**Hand-over after the customer visit: folding electric wheelchair**

The customer hires out and sells mobility aids. Their riders can't walk far, live in flats, and travel in a relative's hatchback. They want a joystick-steered electric wheelchair for pavements and indoors that folds for the car. Volume: 10,000 a year.

**What it must do**
- Carry a 120 kg rider, with nothing yielding at 1.5 times that load.
- Take hips up to 400 mm wide between the armrests.
- Stay within the standard 1,200 x 700 mm wheelchair footprint when ready to drive.
- Weigh no more than 30 kg with its battery, for two people to lift.
- Fold to no more than 500 mm deep. One carer does it without tools, and no release needs more than 40 N.
- Drive at 5 km/h or more, but never above the 6 km/h pavement limit.
- Climb a 6° ramp, and hold there by itself when the rider lets go.
- Not go over backwards when it starts uphill.
- Cover 10 km of level paving on a charge.
- Let a rider slide in from either side.
- Let a helper push it with the power off.
- Never strand a rider with a puncture. Joints between paving slabs should not jolt the rider.

**Surroundings**
- Rain and splashes to IP24, -25 to 50 °C, and street dirt.

**What it must fit**
- The customer's chargers: 29.4 V, with a three-pin XLR plug.
- The battery must come out without tools.

**Who makes it**
A mobility-aid maker with its own metalworking, machining, welding, finishing, plastics, upholstery and assembly departments. Outside suppliers cover castings, forgings, extrusions, composites, rubber, springs, electronics, motors and standard parts.

---

## What the rider and the ramp ask for
The chair comes out at 34.8 kg, so with a 120 kg rider it moves 155 kg, or 1,519 N.

- **Ramp:** 1,519 x sin 6° = 159 N. Rolling drag at 3 % adds 46 N. At a 155 mm wheel radius that is 205 x 0.155 / 2 = 16 N m a wheel to climb, and 12 N m to hold.
- **Kerb:** at rated torque the motors push with 2 x 24 / 0.155 = 310 N, and one caster may take all of it.
- **Range:** 46 N over 10 km is 128 Wh at the wheels. If half is lost on the way, the battery must give 256 Wh.

## Choices that shape the chair

| Question | Option | Result |
|---|---|---|
| How to fold | Cross-frame, closing sideways | Its crossing tubes need the space under the seat, where the battery goes |
| | Back folds, legs stay | Still 787 mm from caster to drive wheel, with the seat cushion's top at least 510 mm up: over 500 mm both ways |
| | **Back, seat and legs linked** | One push folds all three |
| Drive | Motors in the hubs, no gears | Each motor must make 16 N m itself, and its brake 12 N m |
| | **Two gearmotors, 30:1** | 0.8 N m at the motor gives 24 N m; unequal speeds steer |
| Frame | Welded aluminium | Lighter, but 6061-T6 falls to about 115 MPa beside a weld unless treated again |
| | **S355 steel tube** | 355 MPa without treatment; costs so much mass that aluminium must replace it before release |
| Tyres | Air | Can puncture |
| | **Solid, with sprung casters** | No punctures; springs soften the joints |
| Armrests | Lift out | Loose parts, one with the controller's cable |
| | **Swing up** | Stay on the chair |

## A frame that locks as a triangle
Two flat-oval beams, 50 x 25 x 1.5 mm, rise forward at 29° from the motor plates to elbows. Front legs and seat pivot there. The back pivots in ears on the seat, and a hoop joins its cross tube to the chassis. Chassis, seat, back and hoop form a four-bar linkage. Two links from the hoop draw the front legs in under the beams, and the back turns 82° against the seat. Each end of a link sits between two lugs. On a single lug its screw would bend, and if it broke, the front legs would fold.

Open, a latch ties back to hoop, so seat, back and beams form a rigid triangle. The latch leans 10°, which puts its hold on the keeper's tongue 3.7 mm behind the latch pivot, so load draws it shut. Its window leaves 2 mm above and below the tongue for scatter in the welded frames. Two sprung plungers take up that play.

The seat is a sling between 25 mm side tubes. The rear bearer dips 55 mm to clear the sling's sag.

## Wheels, brakes and not tipping back
At 3,000 rpm and 30:1 the 310 mm wheels turn at 100 rpm: 0.31 x π x 100 x 60 = 5.8 km/h. A 1 N m spring brake on each motor holds 30 N m at the wheel. A lever on each motor frees it for pushing.

Anti-tip rollers slide out 80 mm and lock. They land at 11.6° of tilt, 151 mm behind the axle. Pushed in for the car, they would land only at 28°.

Each caster trails its stem by 52 mm. The stem slides 8 mm against a spring, in oil-filled bushes inside the swivel bearings.

## Arms that lift, power that stays low
A button frees the catch between arm and strut, and the arm swings up. The controller sits on the right arm. Two 250 W motors draw at least 500 / 24 = 21 A, so the drive module sits under the seat, and only a six-core control cable crosses the arm's pivot.

The battery holds 24 x 12 = 288 Wh. It slides out forward once a star knob and a screw-ring plug are undone.

## Making 10,000 a year
This volume carries moulds, dies and welding jigs.

| Pieces | Material | Process and what it asks |
|---|---|---|
| Legs, hoop, back, seat, arms, links | S355 tube | Bent, drilled in jigs; holes clear of bends |
| Beams, cross tubes, sleeves | S355 tube | Sawn; front and back cross tubes notched |
| Elbow and motor plates, lugs, ears, latch | S355 sheet | Blanked, some bent; rounded corners |
| Caster sockets | S355 tube | Turned; bearing seats bored after welding |
| Caster stems | 23MnB4 | Headed, hardened to class 10.9, ground |
| Forks, module base | Aluminium A380 | Die-cast; draft and even walls |
| Wheel hubs, eyes, catches | PA6-GF30 | Injection moulded, with slides where undercut |
| Drive-hub inserts | Sintered steel | Pressed, then moulded into the hub |
| Bushes, leg discs, buttons, yokes | Acetal | Injection moulded |
| Elbow covers, controller shells | ASA | Injection moulded |
| Battery case, module cover | PC-ABS V0 | Injection moulded; lipped battery seam |
| Mudguards, footplate | PP | Injection moulded; ribs under the footplate |
| Tyres; boot and stick knob | NR; EPDM | Pressed and cured |
| Arm pads, cushions | Polyurethane foam | Foamed in shut moulds |
| Slings, covers, linings | Fabric | Cut and sewn off the chair |

Frames are MIG welded and powder coated. The folding pivots between them, apart from the footrest's clamped one, have at least 0.6 mm of end play for coat and distortion.

Bought parts include gearmotors, cells, joystick, bearings, shoulder screws, sockets, belt and snap buttons.

## From chassis to cushions
1. Weld and coat the frames. Bolt hoop and front frame to the chassis, and the links between them.
2. Fit the drive module and sling to the seat, then add seat and back. Try the fold.
3. Add the elbow covers and footrest.
4. On each side, fit fork, caster, motor, mudguard, drive wheel and arm.
5. Slide in the battery, clamp on the controller, then fit cushions and belt.

## Checked against the brief
- **120 kg at 1.5 times:** to be tested. The rear bearer is estimated at 207 MPa of 355.
- **Hips 400 mm:** met. There are 480 mm between the pads, and 468 mm at the controller.
- **Footprint:** met, 1,116 x 640 mm with anti-tips out and casters trailing. In a sharp turn a caster can sweep 87 mm past the side.
- **30 kg:** missed, 34.8 kg. The steel frame is part of the reason. To shed 4.8 kg, work it out in aluminium, heat-treated after welding, which costs more. It yields sooner than S355, so its strength under the 120 kg rider must be worked out again.
- **500 mm folded:** missed, about 550 mm. The linkage must be worked out again to close the back past 82°, clear of cushions and arms.
- **One carer, no tools, 40 N:** to be tested. Latch and arm buttons are estimated at 10 N.
- **5 km/h:** met, 5.8 km/h at rated motor speed. **Never above 6 km/h:** to be tested. Uncapped, a full battery would give 5.8 x 29.4 / 24 = 7.1 km/h, so the drive module reads each motor's speed from the voltage it generates and caps it at 3,000 rpm, 5.8 km/h. Test the cap with a light rider on the level and with 120 kg down the 6° ramp, where the motors can run past their rated speed and a full battery may refuse their braking current. Repeat both with hot motors: their magnets weaken, so the same voltage means a higher speed, and the cap may have to be set lower.
- **6° ramp:** holding is met, 30 N m a wheel against 12. Climbing is to be tested: 24 N m before gear losses against 16.
- **Tipping back:** missed, as nothing stops a start with the rollers pushed in. A switch on each must block the drive until both are locked out. How it tells a locked slider from one pushed in or pulled off, and how its cable reaches the drive module, must be worked out. With the rollers out, tipping is still to be tested.
- **10 km:** to be tested; 256 of 288 Wh by the sum above.
- **Entry from either side:** to be tested with riders. Both arms swing up.
- **Pushing with power off:** to be tested. Two levers free the brakes, but the helper still turns the gearboxes.
- **Punctures:** met, solid tyres. **Jolts:** to be tested.
- **IP24, -25 to 50 °C, street dirt:** to be tested, above all the drive board's heat at 50 °C and grit in the caster stems' bushes.
- **Charger and battery removal:** met. Seven cells in series charge to 7 x 4.2 = 29.4 V, the controller has a three-pin XLR socket, and the battery's star knob and plug undo by hand.

Weak spots, all still open:
- **Caster stem, 16 mm.** Where it enters the lower bush, the rated motor push and 300 N of weight give (310 x 144 + 300 x 52) / 399 = 151 MPa. A 940 N kerb blow gives 150,960 / 399 = 378 MPa, against a yield of 940 MPa; a 12 mm stem would reach about 900 MPa. It still needs a fatigue and kerb test.
- **Folding:** a caster would pass 5 mm below floor level, so the chair pitches by about 0.6°. The new linkage must not take the caster below floor level.
- **Caps and tube plugs** are plain press fits, and some may sit loosely. They need a tighter fit or snap edges before release.
- **Caster collars** have no pilot to centre them during assembly. Add one, or a dummy axle to line them up.

## Before the first ride and before release
The model that follows lacks the roller switches, the lighter frame, the flatter fold and the firmer hold for caps and tube plugs. The switches must come before any ride, the other three before release.

design.py (build123d, millimetres) builds the pieces and their assembly, and ends with product, the parts list, where each made piece names the folder of its shop programs. Its other words: bodies: what moves as one, the first standing still; joins: how the copies of a body hold; joints: a tree, each at 0 in the pose drawn; stops: copies that meet at the end of a range; loops: pins that close a linkage; followers: pushed along until they touch; rolls: how it runs on the floor; springs: their two ends; cables: drawn only; order: each copy with the way it comes from, and how far; show: about six seconds of the product at work; along: threaded on before the wire is fixed; bends: pressed aside as the other moves; carries: the load of its use; yearly: how many are made in a year; spec: the ratings, loads, sizes and flows of such a product. Part 1 of 4:

FILE: design.py
"""Folding electric wheelchair: a steel tube frame that folds in one motion, two gearmotors, sprung casters and a joystick."""

from collections import namedtuple
from functools import partial
from math import acos, asin, atan2, cos, degrees, radians, sin, sqrt, tan

from build123d import *


def toward(angle):
    return Vector(cos(radians(angle)), sin(radians(angle)))


def polar(start, length, angle):
    return Vector(start) + toward(angle) * length


def local(origin, angle, u, v=0):
    """The point u along and v above a line that leaves origin at angle."""
    return polar(polar(origin, u, angle), v, angle + 90)


def heading(start, end):
    return degrees(atan2((end - start).Y, (end - start).X))


def out(point, x):
    """A point of the side view, x to the rider's left."""
    return Vector(point.X, point.Y, x)


def across(half, *points):
    """The corners of a U-shaped tube, from the right side over to the left."""
    return [out(p, -half) for p in points] + [out(p, half) for p in points[::-1]]


# Frame pieces are drawn in the side view: X rearward from the drive axle, Y up from the floor, Z to the rider's left.
Tube = namedtuple("Tube", "d wall path bends wide flat", defaults=((), 0, (0, 0, 1)))  # an oval tube is wide along flat
Strip = namedtuple("Strip", "thick start heading steps")  # steps of the middle line: (straight, radius, angle)
Sling = namedtuple("Sling", "cloth span middle")  # middle: where its battens are centred
X, Y, Z = Vector(1, 0, 0), Vector(0, 1, 0), Vector(0, 0, 1)
SIDES = (1, -1)  # left, right

# Stock and fits
PLATE, SHEET, WALL, SHELL, DRAFT = 4, 2.5, 1.5, 2.5, 1
PLAY, WELD_GAP, END_PLAY = 0.2, 0.2, 0.6  # end play at the pivots between two welded and coated frames
LIP, LIP_INSET, DRAIN = 2.5, 1.4, 3  # at the seams and low points of the housings
PIVOT, PIVOT_HOLE, PIVOT_BORE, PIVOT_THREAD = 8, 8.4, 8.2, 11  # shoulder screws, M6 ends
PIVOT_KNEE, PIVOT_SHORT, PIVOT_LINK, PIVOT_MID, PIVOT_HOOP, PIVOT_LONG = 12, 35, 40, 50, 65, 80  # shoulder lengths
WASHER, SPACER, PLUG_HEAD = 1.6, 5, 3
BUSH, BUSH_LENGTH, BUSH_FLANGE = 11, 8, 1
STOP_PIN, STOP_PIN_LENGTH = 12, 49.6
EYE_R, EYE_WIDTH, EYE_LENGTH, EYE_END, SLIM = 14.6, 24.8, 36, 10, 18  # the nylon eye on the ends of the slim tubes
SMALL_SCREW, SMALL_PILOT, SMALL_CLEAR = 3.5, 2.8, 3.8  # ISO 7049 tapping screws
BIG_SCREW, BIG_PILOT, BIG_CLEAR = 4.2, 3.4, 4.5

# Seat
SEAT_X, SEAT_SLOPE, SEAT_PIVOT, SEAT_FRONT, SEAT_REAR = 210, -5, Vector(-412, 476), -102, 350
SEAT = Tube(25, WALL, across(SEAT_X, Vector(SEAT_REAR, 0), Vector(SEAT_FRONT, 0)), 50)
BEARER_DROP, REAR_DROP, BEARERS = 22, 55, (-30, 164)  # the rear one stays clear of the sling's sag
BEARER, REAR_BEARER = (Tube(SLIM, WALL, [out(Vector(), -SEAT_X), *across(flat, Y * -drop), out(Vector(), SEAT_X)], 60)
                       for flat, drop in ((120, BEARER_DROP), (56, REAR_DROP)))
EAR_X = (SEAT_X - (SEAT.d + PLATE) / 2, SEAT_X + (SEAT.d + PLATE) / 2)
STRUT_STATION = 248
STRUT_FOOT = polar(SEAT_PIVOT, STRUT_STATION, SEAT_SLOPE)

# Chassis
WHEEL_R, WHEEL_X, BEAM_ANGLE = 155, 290, 151
AXLE = Vector(0, WHEEL_R)
LEG_STATION, ELBOW_LENGTH, ELBOW_R, HORN_R, ELBOW_DEPTH = 548, 100, 29, 16, 28
LEG_PIVOT = polar(AXLE, LEG_STATION, BEAM_ANGLE)
BEAM = Tube(25, WALL, [X * 32, X * (LEG_STATION - 26)], wide=50, flat=Y)
PLATE_IN = SEAT_X + SEAT.d / 2 + SPACER + END_PLAY
PLATE_OUT = PLATE_IN + PLATE
BEAM_X = PLATE_OUT + BEAM.d / 2
ELBOW_SCREW_STATION = 75
ELBOW_SCREWS = [local(LEG_PIVOT, BEAM_ANGLE - 180, *p) for p in ((ELBOW_SCREW_STATION, 0), (21, 48))]
HOOP_PIVOT, BASE_CROSS_AT = Vector(-60, 228), Vector(-95, 178)
BASE_CROSS = Tube(22, WALL, across(PLATE_IN, Vector()))
CABLE, MOTOR_CABLE, BATTERY_CABLE, TIE, TIE_X, TIE_TAIL = 6, 7, 9, (4.8, 1.2), 172, 70
TIP_TOP, TIP_KNEE, ROLLER_AT, ROLLER_R, ROLLER_WIDTH = local(AXLE, BEAM_ANGLE, 178, BEAM.d / 2), Vector(-110, 58), Vector(94, 58), 25, 22
ANTI_TIP = Tube(22, WALL, [TIP_TOP, TIP_KNEE, ROLLER_AT - X * 7], 50)
TIP_X = PLATE_OUT + ANTI_TIP.d / 2
TIP_LEAN = degrees(atan2(BEAM_X - TIP_X, TIP_TOP.Y - ROLLER_AT.Y))  # from the motor plate out to the beam's middle
TIP_SLIDER, TIP_REACH = Tube(SLIM, 2, [X * -154, X * 16]), 80  # pushed in for transport, drawn out for driving
SNAP_AT, SNAP, SNAP_HOLE, SNAP_TOP, SNAP_PRESS = Vector(-40, ROLLER_AT.Y), 6, 6.5, 13.5, 7.5
SNAP_STRIP, SNAP_LEG, SNAP_WALL = 0.4, 34, 6.3
MOTOR_ANGLE, MOTOR_OFFSET, MOTOR_R, GEARBOX_R, GEARBOX_DEPTH, MOTOR_LENGTH = -22, 54, 42, 54, 36, 94
MOTOR_AT = polar(AXLE, MOTOR_OFFSET, MOTOR_ANGLE)
MOTOR_SCREWS = [polar(AXLE, 44, a) for a in (-75, 5, 85)]
SPIGOT, SHAFT, SHAFT_COLLAR, SHAFT_DEPTH, SHAFT_END = 30, 17, 22, 28, 23
KEY, KEY_LENGTH, KEY_AT = 5, 20, Vector(8, 0, -11)  # DIN 6885
LEVER_ANGLE, LEVER_SWING, LEVER_DEPTH, LEVER_LENGTH, LEVER_WIDTH, LEVER_THICK, BRAKE_LENGTH = 62, 30, 85, 88, 10, 6, 22
GUARD_ANGLE, GUARD_SPAN, GUARD_R, GUARD_LIP, GUARD_SKIRT, GUARD_IN, GUARD_WIDTH = 78, 100, 181, 169, 106, 260, 60
GUARD_BOSSES = [toward(a) * 118 for a in (-20, 20)]
GUARD_SCREWS = [local(AXLE, GUARD_ANGLE, p.X, p.Y) for p in GUARD_BOSSES]

# Back frame, hoop and links
BACK_ANGLE, BACK_BEND, BACK_KNEE, BACK_LENGTH, FOOT_ANGLE = 71.5, Vector(-57, 568), Vector(-34, 362), 452, 243
BACK_TOP, BACK_FOOT = polar(BACK_BEND, BACK_LENGTH, BACK_ANGLE), polar(BACK_KNEE, 130, FOOT_ANGLE)
BACK = Tube(22, WALL, across(SEAT_X, BACK_FOOT, BACK_KNEE, BACK_BEND, BACK_TOP), (170, 66, 66, 66, 66, 170))
BACK_PIVOT, ARM_PIVOT = polar(BACK_BEND, 33, heading(BACK_BEND, BACK_KNEE)), polar(BACK_BEND, 75, BACK_ANGLE)
FOOT_STOP = local(BACK_FOOT, FOOT_ANGLE, -5, -(BACK.d + STOP_PIN) / 2)
BACK_CROSS_AT = Vector(-38.5, 388)
BACK_CROSS = Tube(20, WALL, across(SEAT_X - 4, Vector()))
HOOP_X, HOOP_TOP, KNEE, KNEE_X = 181, Vector(-60, 343), Vector(-78, 364), 114
FOLD, KNEE_SWING = 82, 137.6  # the back against the seat, the hoop against the back
HOOP = Tube(22, WALL, across(HOOP_X, HOOP_PIVOT - Y * 20, HOOP_TOP), 45)
SLEEVE_IN, SLEEVE_OUT = PLATE_OUT - PIVOT_HOOP + BUSH_FLANGE + END_PLAY, PLATE_IN - BUSH_FLANGE - END_PLAY
SLEEVE = Tube(16, 2.5, [Vector(), Z * (SLEEVE_OUT - SLEEVE_IN)], flat=X)
LEG_X, LINK_FRONT, LINK_REAR, LINK_KNEE = 212.5, Vector(-535, 305), Vector(-92, 306), Vector(-165, 264)
LINK_LUG, LINK_LUG_R, LINK_GAP = 6, 13.5, 29  # gap: between the two lugs that hold each end of a link
HOOP_LUG_X = HOOP_X - (HOOP.d + LINK_LUG) / 2
LINK_FRONT_X, LINK_REAR_X = (x - (LINK_LUG + LINK_GAP) / 2 for x in (LEG_X, HOOP_LUG_X))
LINK_ANGLE, LINK_RISE = heading(LINK_FRONT, LINK_KNEE), heading(LINK_KNEE, LINK_REAR)
LINK_PATH = [(polar(LINK_FRONT, -EYE_END, LINK_ANGLE), LINK_FRONT_X), (polar(LINK_FRONT, 150, LINK_ANGLE), LINK_FRONT_X),
             (LINK_KNEE, LINK_REAR_X), (polar(LINK_REAR, EYE_END, LINK_RISE), LINK_REAR_X)]
LINKS = {s: Tube(SLIM, 2, [out(point, s * x) for point, x in LINK_PATH], 60) for s in SIDES}

# Fold latch, measured rearward and up from the back's cross tube
LATCH_TILT, LATCH_SWING, LATCH_WIDTH, LATCH_PIVOT, LATCH_STOP_V = -11, 18, 40, Vector(51, 1), -22
LATCH_LEAN = 10  # the window hangs behind the pivot, so that the load draws the latch shut
LATCH_PLAY = 2  # under the keeper's tongue, for the scatter of the welded frames; the plungers take it up
KNUCKLE_R = (PIVOT_HOLE + SHEET) / 2
LATCH_DROP, PADDLE, PADDLE_BEND, PADDLE_R = 60, 36, 15, 8
PADDLE_TIP, SETBACK = polar((-KNUCKLE_R, -LATCH_DROP), PADDLE, PADDLE_BEND - 90), PADDLE_R * tan(radians(PADDLE_BEND / 2))
LATCH = Strip(SHEET, PADDLE_TIP, 90 + PADDLE_BEND, [(PADDLE - SETBACK, PADDLE_R, -PADDLE_BEND), (LATCH_DROP - SETBACK, KNUCKLE_R, -290)])
LATCH_STOPS = [local(LATCH_PIVOT, LATCH_LEAN + swing, way * (SHEET + STOP_PIN) / 2 - KNUCKLE_R, LATCH_STOP_V)
               for swing, way in ((0, -1), (LATCH_SWING, 1))]
LUG_X = (STOP_PIN_LENGTH - PLATE) / 2  # the lugs of the latch
KEEPER_V, TONGUE_WIDTH, PLUNGER_U, PLUNGER_X, PLUNGER_SPRING = -38, 20, 33, 96, (16, 1.4)
WINDOW_DROP = (LATCH_PIVOT.Y - KEEPER_V + PLATE / 2 - KNUCKLE_R * sin(radians(LATCH_LEAN))) / cos(radians(LATCH_LEAN))
LATCH_U = local(LATCH_PIVOT, LATCH_LEAN, -KNUCKLE_R, -WINDOW_DROP).X
PLUNGER_HEAD = KEEPER_V + 0.55 * PIVOT
PLUNGER_SPRING_LENGTH = BACK_CROSS.d / 2 - PLUNGER_HEAD - WASHER
PLUNGER_STROKE = PLUNGER_HEAD + PIVOT_MID - BACK_CROSS.d / 2 - SHEET - BUSH_FLANGE
SPRING_WIRE, SPRING_R, SPRING_PITCH, SPRING_TURNS, SPRING_GAP, SPRING_SEAT = 1.6, 5.4, 1.8, 3, 12, 13  # latch spring
SPRING_RESTS = [((LATCH_STOPS[0] - LATCH_PIVOT).rotate(Axis.Z, -LATCH_LEAN), (STOP_PIN + SPRING_WIRE) / 2),
                (Vector(SHEET / 2 - KNUCKLE_R, -SPRING_SEAT), SPRING_WIRE / 2)]
SPRING_IN, SPRING_OUT = (heading(Vector(), p) + s * degrees(asin((SPRING_R + r) / p.length)) for s, (p, r) in zip((-1, 1), SPRING_RESTS))
SPRING_LEGS, SPRING_WIND = (26, 16), (SPRING_OUT - SPRING_IN - 180) % 360 + 360 * SPRING_TURNS

# Front frame, casters and footrest
STEM_AT, CASTER_X, CASTER_R, TRAIL, STROKE = -589, 260, 95, 52, 8
LEG_KNEE, LEG_FOOT = Vector(STEM_AT, 338), Vector(STEM_AT, 239)
LEG = Tube(25, WALL, [LEG_FOOT, LEG_KNEE, polar(LEG_KNEE, 126, 40)], 120)
BOSS = Tube(48, 2, across(13, Vector()), flat=X)
DISC_FLANGE = 2.2
FRONT_CROSS_AT = Vector(STEM_AT, 266)
FRONT_CROSS = Tube(20, WALL, across(LEG_X - 6, Vector()), wide=35, flat=Y)
WEB = FRONT_CROSS._replace(path=[Z * (LEG_X - CASTER_X + 6), Z * -12])
WEB_AT = Vector(STEM_AT, 264)
SOCKET, SOCKET_BORE, SOCKET_FOOT, SOCKET_LENGTH, SOCKET_MOUTH, CAP_HEIGHT = 40, 29, 238, 53, 7, 20
SWIVEL_BEARING, WHEEL_BEARING = (20, 24, 32, 7), (8, 12.5, 22, 7)  # 6804 and 608: bore, inner ring, outside, width
SOCKET_SEAT = SWIVEL_BEARING[2] - 0.02
BEARING_LEVELS = (SOCKET_FOOT, SOCKET_FOOT + SOCKET_LENGTH - SOCKET_MOUTH - SWIVEL_BEARING[3])
STEM_SHOULDER = BEARING_LEVELS[1] + SWIVEL_BEARING[3]
STEM, STEM_SEAT, STEM_FIT = 15.96, 16.52, 16.5  # journal, press seat and the fork's bore
STEM_TAPER, STEM_BLEND = 2, 12  # from the seat to the journal
STEM_HEAD, STEM_THREAD, STEM_PITCH, STEM_NECK, STEM_WASHER = (22, 4), (10, 16), 1.5, 9, (10.5, 23, 3)
STEM_BUSH, STEM_FLANGE = (16, 20, 8), (23, 1.5)  # ISO 2795 flanged bush
CROWN, CROWN_THICK, FORK_IN, FORK_OUT, FORK_BOSS = 200, 7, 29, 36, 14
FORK_AXLE = Vector(TRAIL, CASTER_R - CROWN)
FORK_HOLES = [(PIVOT_HOLE, FORK_AXLE), (6, Vector(30, -69))]
CASTER_SPRING, CUP_PLATE = (36, 4), 5
CASTER_SPRING_LENGTH = SOCKET_FOOT - CUP_PLATE - CROWN
CASTER_RIM, CASTER_HUB, CASTER_TYRE = (53, 70, 36), 51, 44  # rim: inside, outside, width
AXLE_SPACER = Tube(12, 1.8, across(CASTER_HUB / 2 - WHEEL_BEARING[3], Vector()))
COLLAR = AXLE_SPACER._replace(path=[Vector(), Z * (FORK_IN - CASTER_HUB / 2)])
STEM_SPACER = Tube(20, 1.8, [Vector(), Z * (BEARING_LEVELS[1] - BEARING_LEVELS[0] - SWIVEL_BEARING[3] - 2 * STEM_FLANGE[1])])
DRIVE_RIM, DRIVE_TYRE, RIM_PARTING, RIM_FLANGE, BEAD = (104, 127, 40), 46, -8, 3, 5
STRETCH, RIM_KEYS = 1.02, (-45, 0, 45)  # the tyres' seats are drawn as moulded, before they are stretched onto the rims
GROOVES, TREAD_DEPTH = (-11, -4, 4, 11), 2.2
HUB_R, HUB_FACE, HUB_WALL, HUB_CAP, INSERT, INSERT_SPAN, SPOKE_TURN = 33, 21, 3, 9, 34, (-26, 4), 10
FOOTREST_PIVOT, FOOTREST_ANGLE, FOOTREST_SWING, PLATE_TILT = Vector(-581, 213), 44, 97, -13
FOOTREST_KNEE = polar(FOOTREST_PIVOT, -168, FOOTREST_ANGLE)
FOOT_X, FOOT_FRONT, FOOT_REAR, FOOTPLATE_THICK = 125, -210, -58, 11
FOOT_FRAME = Tube(20, WALL, across(FOOT_X, Vector(FOOT_REAR, 0), Vector(FOOT_FRONT, 0)), 40)
FOOTREST_ARM = Tube(20, WALL, [polar(FOOTREST_PIVOT, 50, FOOTREST_ANGLE), FOOTREST_KNEE,
                               polar(FOOTREST_KNEE, FOOT_FRONT + 1, PLATE_TILT)], 60, 38)
FOOTREST_STOP = local(FOOTREST_PIVOT, FOOTREST_ANGLE, 43, (FOOTREST_ARM.d + STOP_PIN) / 2)
SADDLE, DISC_SPRING = (18, 2), (8.2, 16, 1)  # the lock nut draws the lugs onto two saddle washers and a disc spring
FOOTREST_CHEEK = FOOTREST_ARM.wide / 2 + SADDLE[1]
FOOTREST_HEAD, FOOTREST_GRIP = FOOTREST_CHEEK + DISC_SPRING[2] + PLATE, 2 * (FOOTREST_CHEEK + PLATE) + DISC_SPRING[2]
FOOTPLATE_SCREWS = [Vector(s * FOOT_X, y) for y in (-80, -155) for s in SIDES]

# Armrests
ARM_X, ARM_R, ARM_RISE, ARM_LEAD, ARM_NOSE, NOSE_GRIP = 265, 600, 27, 37, 98.3, 8  # angles about the centre of the arm's curve
ARM_CENTRE = local(ARM_PIVOT, -ARM_RISE, -ARM_LEAD, -ARM_R)
ARM_HALF = ARM_R * tan(radians((ARM_NOSE - 90 + ARM_RISE) / 2))
ARM_KNEE = polar(ARM_PIVOT, -ARM_LEAD - ARM_HALF, -ARM_RISE)
ARM = Tube(SLIM, 2, [polar(ARM_PIVOT, EYE_END, -ARM_RISE), ARM_KNEE, polar(ARM_KNEE, ARM_HALF + NOSE_GRIP, ARM_NOSE + 90)], ARM_R)
PAD_WIDTH, PAD_LOW, PAD_HIGH, PAD_REAR, NOSE_LENGTH, POST = 50, -11, 17, 68.5, 22, 18
STRUT_HEAD, STRUT_KNEE, STRUT_SPACER = Vector(-272, 649), Vector(-271, 505), 3.6
ARM_TIE = polar(ARM_PIVOT, -42, -ARM_RISE)
STRUT_UP, STRUT_DOWN = heading(STRUT_KNEE, STRUT_HEAD), heading(STRUT_KNEE, STRUT_FOOT)
STRUT = Tube(SLIM, 2, [polar(STRUT_HEAD, EYE_END, STRUT_UP), STRUT_KNEE, polar(STRUT_FOOT, EYE_END, STRUT_DOWN)], 130)
CATCH_ANGLE, CATCH_DROP = 72.6, 25
CATCH_SWING, STRUT_SWING = 135, 129.1  # the catch against the arm, the strut against the catch: well past centre
CATCH_PIVOT = polar(ARM_CENTRE, ARM_R - CATCH_DROP, CATCH_ANGLE)
BUTTON_AT, LOCK_AT, CATCH_FRONT, CATCH_CHIN, CATCH_TOP = Vector(-272, 676), Vector(-272, 698), -290, 658, 712
CHEEK_IN, CHEEK_OUT, BUTTON, BUTTON_RING, BUTTON_STROKE, BUTTON_JOINT = 12.3, 16.3, 24, 5, 4, 4
BUTTON_TOP, BUTTON_SPRING, LOCK_PIN, LOCK_TIP, YOKE = CHEEK_OUT + BUTTON_STROKE + 4, (11.5, 0.9), (6, 16), -8.5, 3
BUTTON_SEAT = -CHEEK_IN - 0.2
TONGUE = Strip(SHEET, Vector(0, 21), -90, [(29.3, 3.75, 35), (5.5, 0, 0)])
HOLDER_ANGLE, HOLDER, HOLDER_WALL = 95.6, (25, 12, 50), 3
HOLDER_AT = polar(ARM_CENTRE, sqrt((ARM_R - SLIM / 2) ** 2 - (HOLDER[2] / 2) ** 2) - HOLDER[1] / 2, HOLDER_ANGLE)

# Controller, measured from the stick's axis at the seam of its shells
STICK_AT, STICK_TILT, STICK_PIVOT, STICK, STICK_TOP = Vector(-524, 699), 20, 15, 5, 72
POD_R, POD_NOSE, POD_CORNER, POD_UP, POD_DOWN, POD_DEEP = 37, -95, 22, 15, 13, 46
COLLAR_R, COLLAR_TOP, BOOT_HOLE = 29, 24, 31
JOYSTICK_FLANGE, JOYSTICK_SEAT, STICK_BALL, STICK_GRIP = 9.5, 12, 7, 4.7
WELL, WELL_AT, SOCKET_LEVEL, SOCKET_THREAD, GLAND_LEVEL, GLAND_X = (58, 54), 1, -28.5, 22, -24, 8
GLAND, LARGE_GLAND, SOCKET_DEPTH = 12, 16, 24
SOCKET_HOLE, GLAND_HOLE = SOCKET_THREAD + 0.5, GLAND + 0.5
OVERLAY, OVERLAY_AT, KEY_WINDOW, KEY_HEIGHT, KEY_GAP = (52, 52, 0.2), -62, 16, 9.5, 0.1
BOARD_THICK, BOARD_END, POD_SEAT = 1.6, -28, -3.6
BOARD_TOP = POD_UP - OVERLAY[2] - KEY_GAP - KEY_HEIGHT
BOARD_LEVEL = BOARD_TOP - BOARD_THICK
POD_SCREWS, WELL_SCREWS = [Vector(s * 26, y) for y in (-78, -35) for s in SIDES], [Vector(s * 22.5, 6) for s in SIDES]
JOYSTICK_SCREWS = [Y * s * 20.5 for s in SIDES]
BRACKET_SCREWS = [Y * y for y in (4, 20)]
KEYS = [Vector(x, OVERLAY_AT + y) for y in (-14, 14) for x in (-12, 12)]
LAMPS = [Vector(x, OVERLAY_AT) for x in (-14, -7, 0, 7, 14)]
BUZZER_AT, STICK_PLUG, BUS_PLUG, CHARGE_PLUG = Vector(-24, -62), Vector(-14, -33), Vector(10.5, -33), Vector(-1.5, -41)
BAR_WIDTH, BAR_THICK, KNOB_STUD = 18, 5, 10
BAR_AT = polar(HOLDER_AT, (HOLDER[1] - BAR_THICK) / 2 - HOLDER_WALL, HOLDER_ANGLE)

BAR_LOW, BAR_KNEE = STICK_AT.Y - POD_DEEP - BAR_THICK / 2, polar(BAR_AT, 62, HOLDER_ANGLE + 90)
BRACKET = Tube(BAR_THICK, 0, [Vector(STICK_AT.X - 12, BAR_LOW), Vector(BAR_KNEE.X - 4, BAR_LOW),
                              BAR_KNEE, polar(BAR_AT, -36, HOLDER_ANGLE + 90)], 10, BAR_WIDTH)

# Battery, measured from the middle of its seam
CASE, CASE_HALF, CASE_STATION = (232, 200), 25.5, 53
OUTLET, OUTLET_HOLE, OUTLET_X, OUTLET_LEVEL, OUTLET_OUT, OUTLET_IN, PLUG_LENGTH = 16, 16.5, 75, -12, 12, 18, 42  # socket and plug
CASE_SCREWS = [Vector(s * 104, t * 88) for t in SIDES for s in SIDES]
RAIL, RAIL_WALL, RAIL_X, RIDGE = 15, 2, 29, (25, 150, 3.5)
RAIL_LEVEL, RAIL_LENGTH, RAIL_HOLE = -BEARER_DROP - SLIM / 2 - RAIL, 292, 8

RAIL_MIDDLE = BEARERS[0] - 5 + RAIL_LENGTH / 2
CASE_LEVEL = RAIL_LEVEL + RAIL_WALL - RIDGE[2] - CASE_HALF
PACK = (170, 150, 41)
LUG_STATION, HANGER_WIDTH, HANGER_SCREWS = BEARERS[0] - SLIM / 2 - 1.2, 50, [Y * y for y in (-60, 0, 60)]
HANGER_END = CASE_STATION + RIDGE[1] / 2 + 10
HANGER = Strip(SHEET, Vector(HANGER_END, RAIL_LEVEL + RAIL_WALL + SHEET / 2), 180,
               [(HANGER_END - LUG_STATION - SHEET, 1.5 * SHEET, -90), (24.5, 0, 0)])

# Drive module, under the rails behind the battery; measured from the middle of its base's inner face with Z downward
MODULE_X, MODULE_STATION, MODULE_BOARD, MODULE_DEPTH = -22, 219, (128, 72, 6), 33
MODULE_WALL, MODULE_FOOT, MODULE_SKIRT, MODULE_GAP, MODULE_SEAT = 3, 10.5, 4, 3, 9.5
MODULE_THREAD, MODULE_PILOT = (4, 7.2), (3.3, 8.4)  # diameter and depth
MODULE_SCREWS = [Vector(s * 58, t * 30) for t in SIDES for s in SIDES]
MODULE_MOUNTS = [Vector(MODULE_X + s * (RAIL_X - RAIL_HOLE), t * 30) for t in SIDES for s in SIDES]
BRIDGES, HEAT_PAD, HEAT_PAD_GAP = [Vector(s * 34, 9.5) for s in (-1, 1)], (24, 22, 1.2), 1
MOTOR_WIRES = [Vector(bridge.X + s * 16, 6.5) for bridge in BRIDGES for s in (-1, 1)]
BATTERY_WIRES, MODULE_PLUG = [Vector(-22, 30), Vector(0, -3)], Vector(-58.5, -2)
BRAKE_PLUGS = [Vector(bridge.X + 4, -31) for bridge in BRIDGES]
BUS_GLAND, LARGE_GLANDS = Vector(-51, 0), [Vector(-31, 21), Vector(-25, -13), Vector(34, 4)]  # battery, left and right motor

# Upholstery
CLOTH, WEBBING, QUILT, PIPING = 1, 1.5, 5, 4
TAPE, TAPE_X, BATTEN, BATTEN_SCREWS = (50, 250, 1), 110, (14, 3, 220), range(-100, 101, 50)
CUSHION_LIFT, HEM_R = WEBBING + 2 * TAPE[2] + CLOTH, (BATTEN[1] + WEBBING) / 2
SEAT_CUSHION, SEAT_CUSHION_FRONT, SEAT_EDGE = (436, 430, 46), -124, 22
BACK_CUSHION, BACK_CUSHION_FOOT, BACK_EDGE = (412, 454, 35), -68, 16
SEAT_WRAP, BACK_WRAP = (Strip(WEBBING, Vector(-SEAT_X - BATTEN[0] / 2, -r - 2 * HEM_R), 0,
                              [(BATTEN[0], HEM_R, 180), (BATTEN[0] / 2, r, -180), (2 * SEAT_X, r, -180),
                               (BATTEN[0] / 2, HEM_R, 180), (BATTEN[0], 0, 0)])
                        for r in ((SEAT.d + WEBBING) / 2, (BACK.d + WEBBING) / 2))
SLING_HALF = 190
SEAT_SLING, BACK_SLING = Sling(SEAT_WRAP, (SEAT_FRONT, SEAT_CUSHION_FRONT + SEAT_CUSHION[1]), 124), Sling(BACK_WRAP, (20, 330), 220)
FLAP_WIDTH, BAND_WIDTH, FLAP_LEAN, FLAP_LENGTH, FLAP_TAIL, FLAP_ROUND = 292, 110, 12, 184, 90, 108
BACK_FACE = BACK.d / 2 + CUSHION_LIFT + BACK_CUSHION[2]
FLAP_CREASE = (BACK_FACE - BACK.d / 2 * cos(radians(FLAP_LEAN))) / sin(radians(FLAP_LEAN))
FLAP, BAND = (Strip(t, Vector(-FLAP_TAIL, -BACK.d / 2 - n), 0, [(FLAP_TAIL, BACK.d / 2 + n, 180 - FLAP_LEAN), (FLAP_LENGTH, 0, 0)])
              for t, n in ((QUILT, QUILT / 2), (CLOTH, QUILT + CLOTH / 2)))
BELT_WIDTH, BELT_ANCHOR, BELT_SAG, BELT_CORNER, BUCKLE, SLIDER_X = 48, 30, 72, 24, (76, 56, 9), 160
BELT_X, BELT_V = SEAT_X + (BACK.d + WEBBING) / 2, BACK_FACE + WEBBING / 2
BELT_TAIL, BELT_FRONT = 14, 2 * (BELT_X - BELT_CORNER)
BELT_SIDE = BELT_V + BELT_TAIL - BELT_CORNER
BELT = Strip(WEBBING, Vector(-BELT_X, -BELT_TAIL), 90, [(BELT_SIDE, BELT_CORNER, -90), (BELT_FRONT, BELT_CORNER, -90), (BELT_SIDE, 0, 0)])

# Shoulder screws: where, x under the head, shoulder length. All point to the chair's middle.
PIVOTS = {
    "seat": (SEAT_PIVOT, PLATE_OUT, PIVOT_SHORT),
    "leg": (LEG_PIVOT, PLATE_OUT, PIVOT_SHORT),
    "back": (BACK_PIVOT, EAR_X[1] + PLATE / 2 + WASHER, PIVOT_SHORT),
    "link front": (LINK_FRONT, LEG_X + LINK_LUG / 2, PIVOT_LINK),
    "link rear": (LINK_REAR, HOOP_LUG_X + LINK_LUG / 2, PIVOT_LINK),
    "catch": (CATCH_PIVOT, ARM_X + PIVOT_SHORT / 2, PIVOT_SHORT),
    "strut head": (STRUT_HEAD, ARM_X + PIVOT_SHORT / 2, PIVOT_SHORT),
    "arm": (ARM_PIVOT, SEAT_X - BACK.d / 2 + PIVOT_LONG, PIVOT_LONG),
    "strut foot": (STRUT_FOOT, SEAT_X - SEAT.d / 2 + PIVOT_LONG, PIVOT_LONG),
    "hoop": (HOOP_PIVOT, PLATE_OUT, PIVOT_HOOP),
    "knee": (KNEE, KNEE_X + (WASHER + END_PLAY) / 2 + PLATE, PIVOT_KNEE),
    "roller": (ROLLER_AT, TIP_X + SLIM / 2, PIVOT_MID),
}


def side(x, point=Vector(), angle=0, way=1):
    """Stands a piece of the side view on the chair, its Z to the left (way = 1) or to the right."""
    return Plane((x, point.X, point.Y), x_dir=(0, cos(radians(angle)), sin(radians(angle))), z_dir=(way, 0, 0)).location


def level(x, point, angle=0):
    """Lays a piece on the chair with its X across, its Y at angle in the side view."""
    return Pos(x, point.X, point.Y) * Rot(angle, 0, 0)


def along(x, point, angle, way=1):
    """Lays a piece on the chair with its X across, its Z at angle in the side view."""
    return level(x, point, angle) * Rot(90, 90 + 90 * way, 0)


def pair(x, point=Vector(), angle=0):
    """A place on the left and one on the right, both with Z to the left."""
    return [side(s * x, point, angle) for s in SIDES]


def facing(x, point=Vector(), angle=0, way=1):
    """A place on the left and one on the right, both with Z outward (way = 1) or inward."""
    return [side(s * x, point, angle, s * way) for s in SIDES]


def ends(x, point, angle, way=1):
    """A place on the left and one on the right, both with Z at angle in the side view."""
    return [along(s * x, point, angle, way) for s in SIDES]


def outline(*rims):
    """The face inside a band drawn anticlockwise round circles (centre, radius); a negative radius is a hollow."""
    rims = [(Vector(c), r) for c, r in rims]
    normals = [heading(a, b) - degrees(acos((p - q) / (b - a).length)) for (a, p), (b, q) in zip(rims, rims[1:] + rims[:1])]
    with BuildSketch() as face:
        with BuildLine():
            for k, (centre, r) in enumerate(rims):
                (last, q), into, away = rims[k - 1], normals[k - 1], normals[k]
                Line(polar(last, q, into), polar(centre, r, into))
                sweep_angle = (away - into) % 360 - (360 if r < 0 else 0)
                ThreePointArc(*(polar(centre, r, into + sweep_angle * t) for t in (0, 0.5, 1)))
        make_face()
    return face.sketch


def tray(half, low, high, inset):
    """A rectangle with a corner radius of its own at each end; low and high are (y, radius)."""
    right = [(half - r, y + way * r, r - inset) for (y, r), way in ((low, 1), (high, -1))]
    return outline(*[((x, y), r) for x, y, r in right], *[((-x, y), r) for x, y, r in right[::-1]])


def slab(face, low, high, taper=0, edge=0):
    """A face raised from low to high, with draft and a rounded far edge."""
    with BuildPart() as body:
        extrude(Pos(0, 0, low) * face, abs(high - low), Z if high > low else -Z, taper=taper)
        if edge:
            fillet(body.edges().group_by(Axis.Z)[-1 if high > low else 0], edge)
    return body.part


def disc(r, *centres):
    with BuildSketch() as face, Locations(*centres or [Vector()]):
        Circle(r)
    return face.sketch


def pane(width, length, corner, centre=Vector()):
    with BuildSketch() as face, Locations(centre):
        RectangleRounded(width, length, corner)
    return face.sketch


def turned(*corners):
    """A solid of revolution about Z from corners (r, z) or (r, z, fillet)."""
    with BuildPart() as body:
        with BuildSketch(Plane.XZ):
            with BuildLine():
                FilletPolyline(*[c[:2] for c in corners], radius=[c[2] if len(c) > 2 else 0 for c in corners], close=True)
            make_face()
        revolve(axis=Axis.Z)
    return body.part


def ring(bore_d, outside, length):
    with BuildPart() as body:
        Cylinder(outside / 2, length, align=(Align.CENTER, Align.CENTER, Align.MIN))
        bore(bore_d, Vector())
    return body.part


def centre_line(stock):
    with BuildLine() as line:
        FilletPolyline(*stock.path, radius=stock.bends) if stock.bends else Line(*stock.path)
    return line.wire()


def oval(stock, inset):
    with BuildSketch() as face:
        SlotOverall((stock.wide or stock.d) - 2 * inset, stock.d - 2 * inset)
    return face.sketch


def tube(stock):
    line, way = centre_line(stock), (stock.path[1] - stock.path[0]).normalized()
    with BuildPart() as body:
        with BuildSketch(Plane(stock.path[0], x_dir=stock.flat if stock.wide else None, z_dir=way)):
            if stock.wall:
                add(oval(stock, 0) - oval(stock, stock.wall))
            else:
                Rectangle(stock.wide, stock.d)
        sweep(path=line)
    return body.part


def middle_line(sheet):
    point, angle = Vector(sheet.start), sheet.heading
    with BuildLine() as line:
        for straight, radius, turn in sheet.steps:
            if straight:
                point = PolarLine(point, straight, angle) @ 1
            if turn:
                point, angle = JernArc(point, toward(angle), radius, turn) @ 1, angle + turn
    return line.line


def strip(sheet, low, high):
    with BuildSketch() as section:
        trace(middle_line(sheet).edges(), sheet.thick)
    return slab(section.sketch, low, high)


def plate(*rims, thick=PLATE):
    return slab(outline(*rims), -thick / 2, thick / 2)


def bore(d, *centres, along=Z, length=1000):
    with Locations(*[Plane(c, z_dir=along) for c in centres]):
        Cylinder(d / 2, length, mode=Mode.SUBTRACT)


def cored(d, mouth, floor, *centres):
    """A moulded hole that is d across at its mouth and narrows with its pin's draft."""
    cut(slab(disc(d / 2, *centres), mouth, floor, DRAFT / 2))


def cut(*tools):
    add(tools, mode=Mode.SUBTRACT)


def lip(rim, play=0):
    """Stands on a lower shell's inner edge, in a rebate of the upper shell, and keeps rain out of their seam."""
    return slab(rim(LIP_INSET - play) - rim(SHELL + play), 0, LIP + play)


def other_hand(piece):
    with BuildPart() as mirrored:
        add(piece)
        mirror(about=Plane.XY, mode=Mode.REPLACE)
    return mirrored.part


# Chassis
def make_beam():
    with BuildPart() as beam:
        add(tube(BEAM))
        bore(SMALL_CLEAR, X * (LEG_STATION - ELBOW_SCREW_STATION))
        bore(10, X * (LEG_STATION - ELBOW_SCREW_STATION) + Z * BEAM.d / 2, length=BEAM.d)  # lets the cover's boss in
    return beam.part


def elbow_rims(length, inset=0):
    spot = lambda u, v: local(Vector(), BEAM_ANGLE - 180, u, v)
    rims = [(spot(0, 0), ELBOW_R), (spot(length, HORN_R - ELBOW_R), HORN_R), (spot(length, ELBOW_R - HORN_R), HORN_R),
            (spot(49, ELBOW_R + 13), -13), (SEAT_PIVOT - LEG_PIVOT, HORN_R), (spot(-38, 68), -46)]
    return [(centre, r - inset) for centre, r in rims]


def make_elbow_plate():
    with BuildPart() as elbow:
        add(plate(*elbow_rims(ELBOW_LENGTH - HORN_R)))
        with Locations(-LEG_PIVOT):
            bore(PIVOT_HOLE, LEG_PIVOT, SEAT_PIVOT)
            bore(BIG_CLEAR, *ELBOW_SCREWS)
    return elbow.part


def elbow_body(inset):
    with BuildPart() as body:
        add(slab(outline(*elbow_rims(2 * ELBOW_LENGTH, inset)), 0, ELBOW_DEPTH - inset, DRAFT, 12 - inset))
        split(bisect_by=Plane(toward(BEAM_ANGLE) * -ELBOW_LENGTH, z_dir=out(toward(BEAM_ANGLE), -tan(radians(4)))))
    return body.part


def make_elbow_cover():
    with BuildPart() as cover:
        add(elbow_body(0))
        cut(elbow_body(SHELL))
        for screw, foot in zip(ELBOW_SCREWS, (BEAM.wall, 0)):
            add(slab(disc(4, screw - LEG_PIVOT), ELBOW_DEPTH - 1.5, foot, DRAFT / 2))
            cored(SMALL_PILOT, foot, ELBOW_DEPTH - SHELL - 3, screw - LEG_PIVOT)
    return cover.part


def make_motor_plate():
    """Carries gearmotor, hoop, mudguard, anti-tip tube and the stop for the back's foot."""
    with BuildPart() as side_plate, Locations(-AXLE):
        add(plate((AXLE, GEARBOX_R + 2), (AXLE + Vector(95, 55), -34), (GUARD_SCREWS[0], 11),
                  (GUARD_SCREWS[1], 11), (HOOP_PIVOT + Vector(0, 48), -28),
                  (FOOT_STOP, 13), (polar(AXLE, 185, BEAM_ANGLE), 12), *[((x, ROLLER_AT.Y + 6), 8) for x in (-10, 10)]))
        bore(SPIGOT + PLAY, AXLE)
        bore(6.6, *MOTOR_SCREWS)
        bore(BIG_CLEAR, *GUARD_SCREWS)
        bore(PIVOT_HOLE, HOOP_PIVOT)
        bore(STOP_PIN + WELD_GAP, FOOT_STOP)
        bore(52, polar(AXLE, 85, GUARD_ANGLE))
        bore(30, *[polar(AXLE, station, BEAM_ANGLE) for station in (52, 142)])
    return side_plate.part


def make_base_cross_tube():
    return tube(BASE_CROSS)


def make_stop_pin():
    with BuildPart() as pin:
        Cylinder(STOP_PIN / 2, STOP_PIN_LENGTH)
    return pin.part


def make_anti_tip_tube():
    with BuildPart() as anti_tip, Locations(-ROLLER_AT):
        add(tube(ANTI_TIP))
        bore(BEAM.d + WELD_GAP, TIP_TOP, along=toward(BEAM_ANGLE), length=80)
        bore(SNAP_HOLE, SNAP_AT, SNAP_AT + X * TIP_REACH)
    return anti_tip.part


def make_tip_slider():
    """Carries the roller. Drawn out, it lands the roller at 12 degrees of tilt, 150 behind the axle."""
    with BuildPart() as slider:
        add(tube(TIP_SLIDER))
        bore(PIVOT_HOLE, Vector())
        bore(SNAP_HOLE, SNAP_AT - ROLLER_AT - Z * SLIM / 2, length=SLIM)
    return slider.part


def make_roller():
    half, hub = ROLLER_WIDTH / 2, (PIVOT_MID - SLIM) / 2 - PLAY
    with BuildPart() as roller:
        add(turned((PIVOT_BORE / 2, 0), (ROLLER_R, 0), (ROLLER_R - 0.3, half, 2), (ROLLER_R - 3.3, half),
                   (ROLLER_R - 3.6, 1.8, 1), (7, 1.8, 1), (6.7, hub), (PIVOT_HOLE / 2 + 0.04, hub)))
        mirror(about=Plane.XY)
    return roller.part


def guard_body(inset):
    """The mudguard's outside, or with inset its inside, as a whole ring."""
    lean = GUARD_R * tan(radians(1.5 * DRAFT))
    return turned((0, inset - lean), (GUARD_R - 3 - inset, inset, 14 - inset), (GUARD_R + 1.5 - inset, GUARD_WIDTH / 2, 80 - inset),
                  (GUARD_R - 3 - inset, GUARD_WIDTH - inset, 12 - inset), (0, GUARD_WIDTH - inset + lean))


def guard_span():
    tip = toward(GUARD_SPAN / 2 + 2) * (GUARD_R + 6)
    half = [(GUARD_SKIRT - 16, 62), tip, tip + Y * 50, tip + (GUARD_R, 50)]
    with BuildPart() as span:
        with BuildSketch():
            Polygon(*[(x, -y) for x, y, *_ in half], *half[::-1], (GUARD_SKIRT, 0), align=None)
        extrude(amount=2 * GUARD_WIDTH, both=True)
        cut(slab(disc(GUARD_LIP), GUARD_WIDTH / 2, 2 * GUARD_WIDTH))
    return span.part


def make_mudguard():
    with BuildPart() as guard:
        add(guard_body(0))
        add(slab(disc(5, *GUARD_BOSSES), 0, PLATE_OUT - GUARD_IN, DRAFT))
        cut(guard_body(SHELL))
        cored(BIG_PILOT, PLATE_OUT - GUARD_IN, -4, *GUARD_BOSSES)
        add(guard_span(), mode=Mode.INTERSECT)
    return guard.part


# Front frame and footrest
def make_front_leg():
    with BuildPart() as leg, Locations(-LEG_PIVOT):
        add(tube(LEG))
        bore(BOSS.d + WELD_GAP, LEG_PIVOT)
    return leg.part


def make_leg_boss():
    return tube(BOSS)


def make_leg_disc():
    """An acetal bearing disc in each end of the leg's boss."""
    seat = BOSS.d / 2 - BOSS.wall + 0.04
    with BuildPart() as bearing_disc:
        add(turned((PIVOT_BORE / 2, 0), (BOSS.d / 2 + 1, 0, 1), (BOSS.d / 2 + 1, DISC_FLANGE),
                   (seat, DISC_FLANGE), (seat, DISC_FLANGE + 3), (seat - 0.3, 10), (seat - 2.2, 10),
                   (seat - 2.4, DISC_FLANGE), (6.7, DISC_FLANGE), (6.5, 12), (PIVOT_HOLE / 2 + 0.02, 12)))
        with PolarLocations((seat + 4.4) / 2, 6):
            add(slab(pane(seat - 6, 1.8, 0.5), DISC_FLANGE, 9, DRAFT))
    return bearing_disc.part


def make_front_cross_tube():
    with BuildPart() as cross:
        add(tube(FRONT_CROSS))
        bore(LEG.d + WELD_GAP, Z * LEG_X, Z * -LEG_X, along=Y)
    return cross.part


def make_socket_web():
    with BuildPart() as web:
        add(tube(WEB))
        bore(SOCKET + WELD_GAP, Vector(), along=Y)
        bore(LEG.d + WELD_GAP, Z * (LEG_X - CASTER_X), along=Y)
    return web.part


def make_caster_socket():
    """Its seats for two 6804 bearings are bored after welding."""
    seat, width = SOCKET_SEAT / 2, SWIVEL_BEARING[3]
    upper = BEARING_LEVELS[1] - SOCKET_FOOT
    with BuildPart() as socket:
        add(turned((seat, 0), (SOCKET / 2, 0), (SOCKET / 2, SOCKET_LENGTH), (seat, SOCKET_LENGTH),
                   (seat, upper), (SOCKET_BORE / 2, upper), (SOCKET_BORE / 2, width), (seat, width)))
        chamfer([e for k in (0, -1) for e in socket.edges().group_by(Axis.Z)[k]], 0.5)
    return socket.part


def make_socket_cap():
    seat = SWIVEL_BEARING[2] / 2
    with BuildPart() as cap:
        add(turned((0, CAP_HEIGHT), (seat + 0.5, CAP_HEIGHT, 4), (seat + 0.9, 0), (seat + 0.04, 0), (seat + 0.04, -3),
                   (seat - 0.5, -6), (seat - 2, -6), (seat - 2.3, CAP_HEIGHT - 2, 2), (0, CAP_HEIGHT - 2)))
    return cap.part


def make_leg_lug():
    bend_centre = LEG_KNEE + Vector(LEG.bends, -LEG.bends * tan(radians((90 - heading(*LEG.path[1:])) / 2)))
    with BuildPart() as lug, Locations(-LINK_FRONT):
        add(plate((LINK_FRONT, LINK_LUG_R), (LINK_FRONT + Vector(-44, 20), 2), (LINK_FRONT + Vector(-50, -17), 2), thick=LINK_LUG))
        add(slab(disc(LEG.bends - (LEG.d + WELD_GAP) / 2, bend_centre), -PLATE, PLATE), mode=Mode.INTERSECT)
        bore(PIVOT_HOLE, LINK_FRONT)
    return lug.part

def make_inner_leg_lug():
    """Stands on the front cross tube and holds the inner end of the link's screw."""
    with BuildPart() as lug, Locations(-LINK_FRONT):
        add(plate((LINK_FRONT, LINK_LUG_R), (FRONT_CROSS_AT + Vector(4, 17), 2), (FRONT_CROSS_AT + Vector(11, -8), 2)))
        cut(slab(pane(FRONT_CROSS.d + WELD_GAP, FRONT_CROSS.wide + WELD_GAP, FRONT_CROSS.d / 2, FRONT_CROSS_AT), -PLATE, PLATE))
        bore(PIVOT_HOLE, LINK_FRONT)
    return lug.part


def make_footrest_lug():
    with BuildPart() as lug, Locations(-FOOTREST_PIVOT):
        add(plate((FOOTREST_PIVOT, 12), (FOOTREST_STOP, 12.5), (FRONT_CROSS_AT + Vector(12, -2), 2), (FRONT_CROSS_AT + Vector(-4, -18), 2)))
        cut(slab(pane(FRONT_CROSS.d + WELD_GAP, FRONT_CROSS.wide + WELD_GAP, FRONT_CROSS.d / 2, FRONT_CROSS_AT), -PLATE, PLATE))
        bore(PIVOT_HOLE, FOOTREST_PIVOT)
        bore(STOP_PIN + WELD_GAP, FOOTREST_STOP)
    return lug.part

def make_footrest_arm():
    with BuildPart() as arm, Locations(-FOOTREST_PIVOT):
        add(tube(FOOTREST_ARM))
        bore(FOOT_FRAME.d + 1, polar(FOOTREST_KNEE, FOOT_FRONT - 0.4, PLATE_TILT))
        bore(PIVOT_HOLE, FOOTREST_PIVOT)
        bore(6, polar(FOOTREST_PIVOT, -32, FOOTREST_ANGLE))
    return arm.part


def make_footrest_frame():
    with BuildPart() as frame:
        add(tube(FOOT_FRAME))
        bore(BIG_PILOT, *[Vector(p.Y, 0, p.X) for p in FOOTPLATE_SCREWS], along=Y)
    return frame.part


def make_footplate():
    front, rear, wide = FOOT_FRONT - 13, FOOT_REAR + 9, FOOT_X + 14
    rims = lambda inset: tray(wide, (front, 45), (rear, 14), inset)
    under = FOOTPLATE_THICK - 3
    with BuildPart() as tread:
        add(slab(rims(0), 0, FOOTPLATE_THICK, 3, 7))
        cut(slab(rims(3), 0, under, 3, 4))
        with Locations((0, (front + rear) / 2)):  # ribs below and grip bars on top
            with GridLocations(0, 38, 1, 4):
                add(slab(pane(2 * wide - 12, 2, 0.5), under + 0.5, 0, DRAFT))
            with GridLocations(54, 0, 5, 1):
                add(slab(pane(2, rear - front - 12, 0.5), under + 0.5, 0, DRAFT))
            with GridLocations(124, 24, 2, 6):
                add(slab(pane(84, 4, 1.9), FOOTPLATE_THICK, FOOTPLATE_THICK + 0.8, 10))
        add(slab(disc(7.5, *FOOTPLATE_SCREWS), under + 1, 0, DRAFT))
        cut(slab(disc(4.8, *FOOTPLATE_SCREWS), FOOTPLATE_THICK + 1, SHELL, DRAFT))
        bore(BIG_CLEAR + 1, *FOOTPLATE_SCREWS)  # room for the plate to grow in the sun
    return tread.part


# Casters and wheels
def fork_gap():
    """The room between the fork's legs; its lowest part is parallel, as the seat of the wheel's washers."""
    drop = FORK_AXLE.Y
    with BuildPart() as gap:
        with BuildSketch(Plane.YZ):
            with BuildLine():
                half = [(drop - 50, FORK_IN + 0.8), (drop - 9, FORK_IN), (drop + 9, FORK_IN), (-CROWN_THICK, FORK_IN - 1.8)]
                FilletPolyline(*half, *[(y, -z) for y, z in half[::-1]], radius=[0, 0, 0, 10, 10, 0, 0, 0], close=True)
            make_face()
        extrude(amount=2 * TRAIL, both=True)
    return gap.part


def fork_casting():
    upright = Rot(-90, 0, 0)
    seat = CASTER_SPRING[0] / 2 + 0.5
    with BuildPart() as fork:
        add(slab(outline((FORK_AXLE, 12.5), ((14, -9), 9.5), ((-14, -9), 9.5), ((-15, -22), 9)), 0, FORK_OUT, DRAFT))
        with BuildSketch(Plane.YZ), Locations((-CROWN / 2 + 1, 0)):
            RectangleRounded(CROWN, 2 * FORK_OUT, 17)
        extrude(amount=2 * TRAIL, both=True, mode=Mode.INTERSECT)
        cut(slab(outline(((20, -53), 7), ((4, -29), 9.5)), FORK_OUT, FORK_IN - 4, 10))
        cut(slab(outline(((41, -87), 3), ((30, -69), 5)), FORK_OUT, FORK_OUT - 3.2, 10, 1))
        mirror(about=Plane.XY)
        add(upright * turned((0, -4), (seat + 2.3, -4), (seat + 2, 8), (0, 8)))
        cut(upright * turned((13.2, 0), (seat, 0, 0.5), (seat + 0.5, 9), (12.7, 9)))
        add(upright * turned((0, 0), (13.2, 0), (12.5, FORK_BOSS), (0, FORK_BOSS)))
        cut(fork_gap())
    return fork.part


def make_fork():
    with BuildPart() as fork:
        add(fork_casting())
        bore(STEM_FIT, Vector(), along=Y, length=40)
        for d, centre in FORK_HOLES:
            bore(d, centre)
    return fork.part


def make_stem():
    """Pressed into the fork's crown; it slides in two oil-filled bushes, which turn in the socket's bearings."""
    top, seat = STEM_SHOULDER - CROWN + CROWN_THICK, CROWN_THICK + FORK_BOSS
    with BuildPart() as stem:
        add(turned((0, -STEM_HEAD[1]), (STEM_HEAD[0] / 2, -STEM_HEAD[1], 1), (STEM_HEAD[0] / 2, 0),
                   (STEM_SEAT / 2, 0), (STEM_SEAT / 2, seat - STEM_TAPER / 2), (STEM / 2, seat + STEM_TAPER / 2, STEM_BLEND),
                   (STEM / 2, top - 0.4), (STEM / 2 - 0.4, top), (0, top)))
        add(slab(disc(STEM_NECK / 2), top, top + STEM_PITCH))
        add(slab(disc(STEM_THREAD[0] / 2), top + STEM_PITCH, top + STEM_THREAD[1]))
    return stem.part


def make_spring_cup():
    """Bears on the lower bearing's inner ring; its spigot centres the spring and ends the stroke."""
    spigot = CROWN + FORK_BOSS + STROKE - SOCKET_FOOT
    with BuildPart() as cup:
        add(turned((8.15, 0), (11.7, 0), (11.7, -1), (SOCKET / 2, -1, 1),
                   (SOCKET / 2 + 0.07, -CUP_PLATE), (12.6, -CUP_PLATE), (12.3, spigot), (8.3, spigot)))
    return cup.part


def rim(inside, outside, width, parting):
    """A channel rim: the tyre sits on its flanges and its middle rib."""
    half, floor = width / 2, inside + HUB_WALL + 1
    flank = [(inside + 1.6, half, 5), (outside, half), (outside, half - RIM_FLANGE),
             (floor + 1, half - RIM_FLANGE - 0.6, 2), (floor, 1.6, 1), (outside - BEAD, 1.2)]
    return turned((inside, parting), *flank, *[(c[0], -c[1], *c[2:]) for c in flank[::-1]])


def rim_keys(play=0):
    """Ribs across the drive wheel's rim, which pass its torque into notches of the tyre."""
    inside, outside, width = DRIVE_RIM
    with BuildPart() as keys:
        with BuildSketch(Plane.YZ.offset(inside - 10)), Locations(*[(y, 0) for y in RIM_KEYS]):
            Rectangle(2.8 + play, width - RIM_FLANGE)
        extrude(amount=outside, taper=DRAFT / 2)
        add(Pos(Z * -width / 2) * ring(2 * (inside + HUB_WALL), 2 * (outside / STRETCH - 1 + play), width), mode=Mode.INTERSECT)
        mirror(about=Plane.YZ)
    return keys.part


def tyre(radius, width, seat, blocks):
    _, outside, rim_width = seat
    ledge = outside / STRETCH
    bead = [(ledge - BEAD, rim_width / 2 - RIM_FLANGE), (ledge, rim_width / 2 - RIM_FLANGE),
            (ledge, rim_width / 2 - 1), (outside + 5, width / 2, 6)]
    shoulder = radius - outside - 11
    carcass = lambda crown: turned(*bead, (crown, width / 2, shoulder), (crown, -width / 2, shoulder),
                                   *[(c[0], -c[1], *c[2:]) for c in bead[::-1]])
    with BuildPart() as rubber:
        add(carcass(radius))
        for z in GROOVES:
            cut(turned((radius - 9, z - 0.5), (radius + 1, z - 1.5), (radius + 1, z + 1.5), (radius - 9, z + 0.5)))
        for s in SIDES:
            with Locations((0, 0, s * (GROOVES[-1] + 6))), PolarLocations(radius, blocks, 90 * s / blocks):
                Box(9, 3, 12, mode=Mode.SUBTRACT)
        add(carcass(radius - TREAD_DEPTH))
    return rubber.part


def make_caster_hub():
    half, seat = CASTER_HUB / 2, WHEEL_BEARING[2] / 2 - 0.04
    floor = half - WHEEL_BEARING[3]
    with BuildPart() as hub:
        add(turned((9.6, 0), (seat + 3, 0), (seat + 2.7, half), (seat, half), (seat, floor), (9.8, floor)))
        with PolarLocations(0, 3):
            for s in SIDES:
                add(slab(outline(((12.3, s * 3), 2), (toward(s * 21) * (CASTER_RIM[0] + 1.5), 2)), 0, 13, 2))
        mirror(about=Plane.XY)
        add(rim(*CASTER_RIM, 0))
    return hub.part


def make_caster_tyre():
    return tyre(CASTER_R, CASTER_TYRE, CASTER_RIM, 54)


def make_axle_spacer():
    """Between the inner rings of the caster wheel's bearings."""
    return tube(AXLE_SPACER)


def make_collar():
    return tube(COLLAR)


def make_stem_spacer():
    return tube(STEM_SPACER)


def spoke(inset):
    with BuildPart() as body:
        add(slab(outline(((20, 0), 26 - inset), ((DRIVE_RIM[0], 0), 19 - inset)), RIM_PARTING, 15 - inset, 6, 5 - inset))
        add(slab(outline(((20, 0), 14 - inset), ((DRIVE_RIM[0] - 14, 0), 11.5 - inset)),
                 10 - inset, HUB_FACE - 0.5 - inset, 8, 4.5 - inset))
    return body.part


def insert_body():
    with BuildPart() as body:
        with BuildSketch(Plane.XY.offset(INSERT_SPAN[0])):
            Circle(INSERT / 2)
            with PolarLocations(INSERT / 2 + 2, 6):
                Circle(4, mode=Mode.SUBTRACT)
        extrude(amount=INSERT_SPAN[1] - INSERT_SPAN[0])
    return body.part
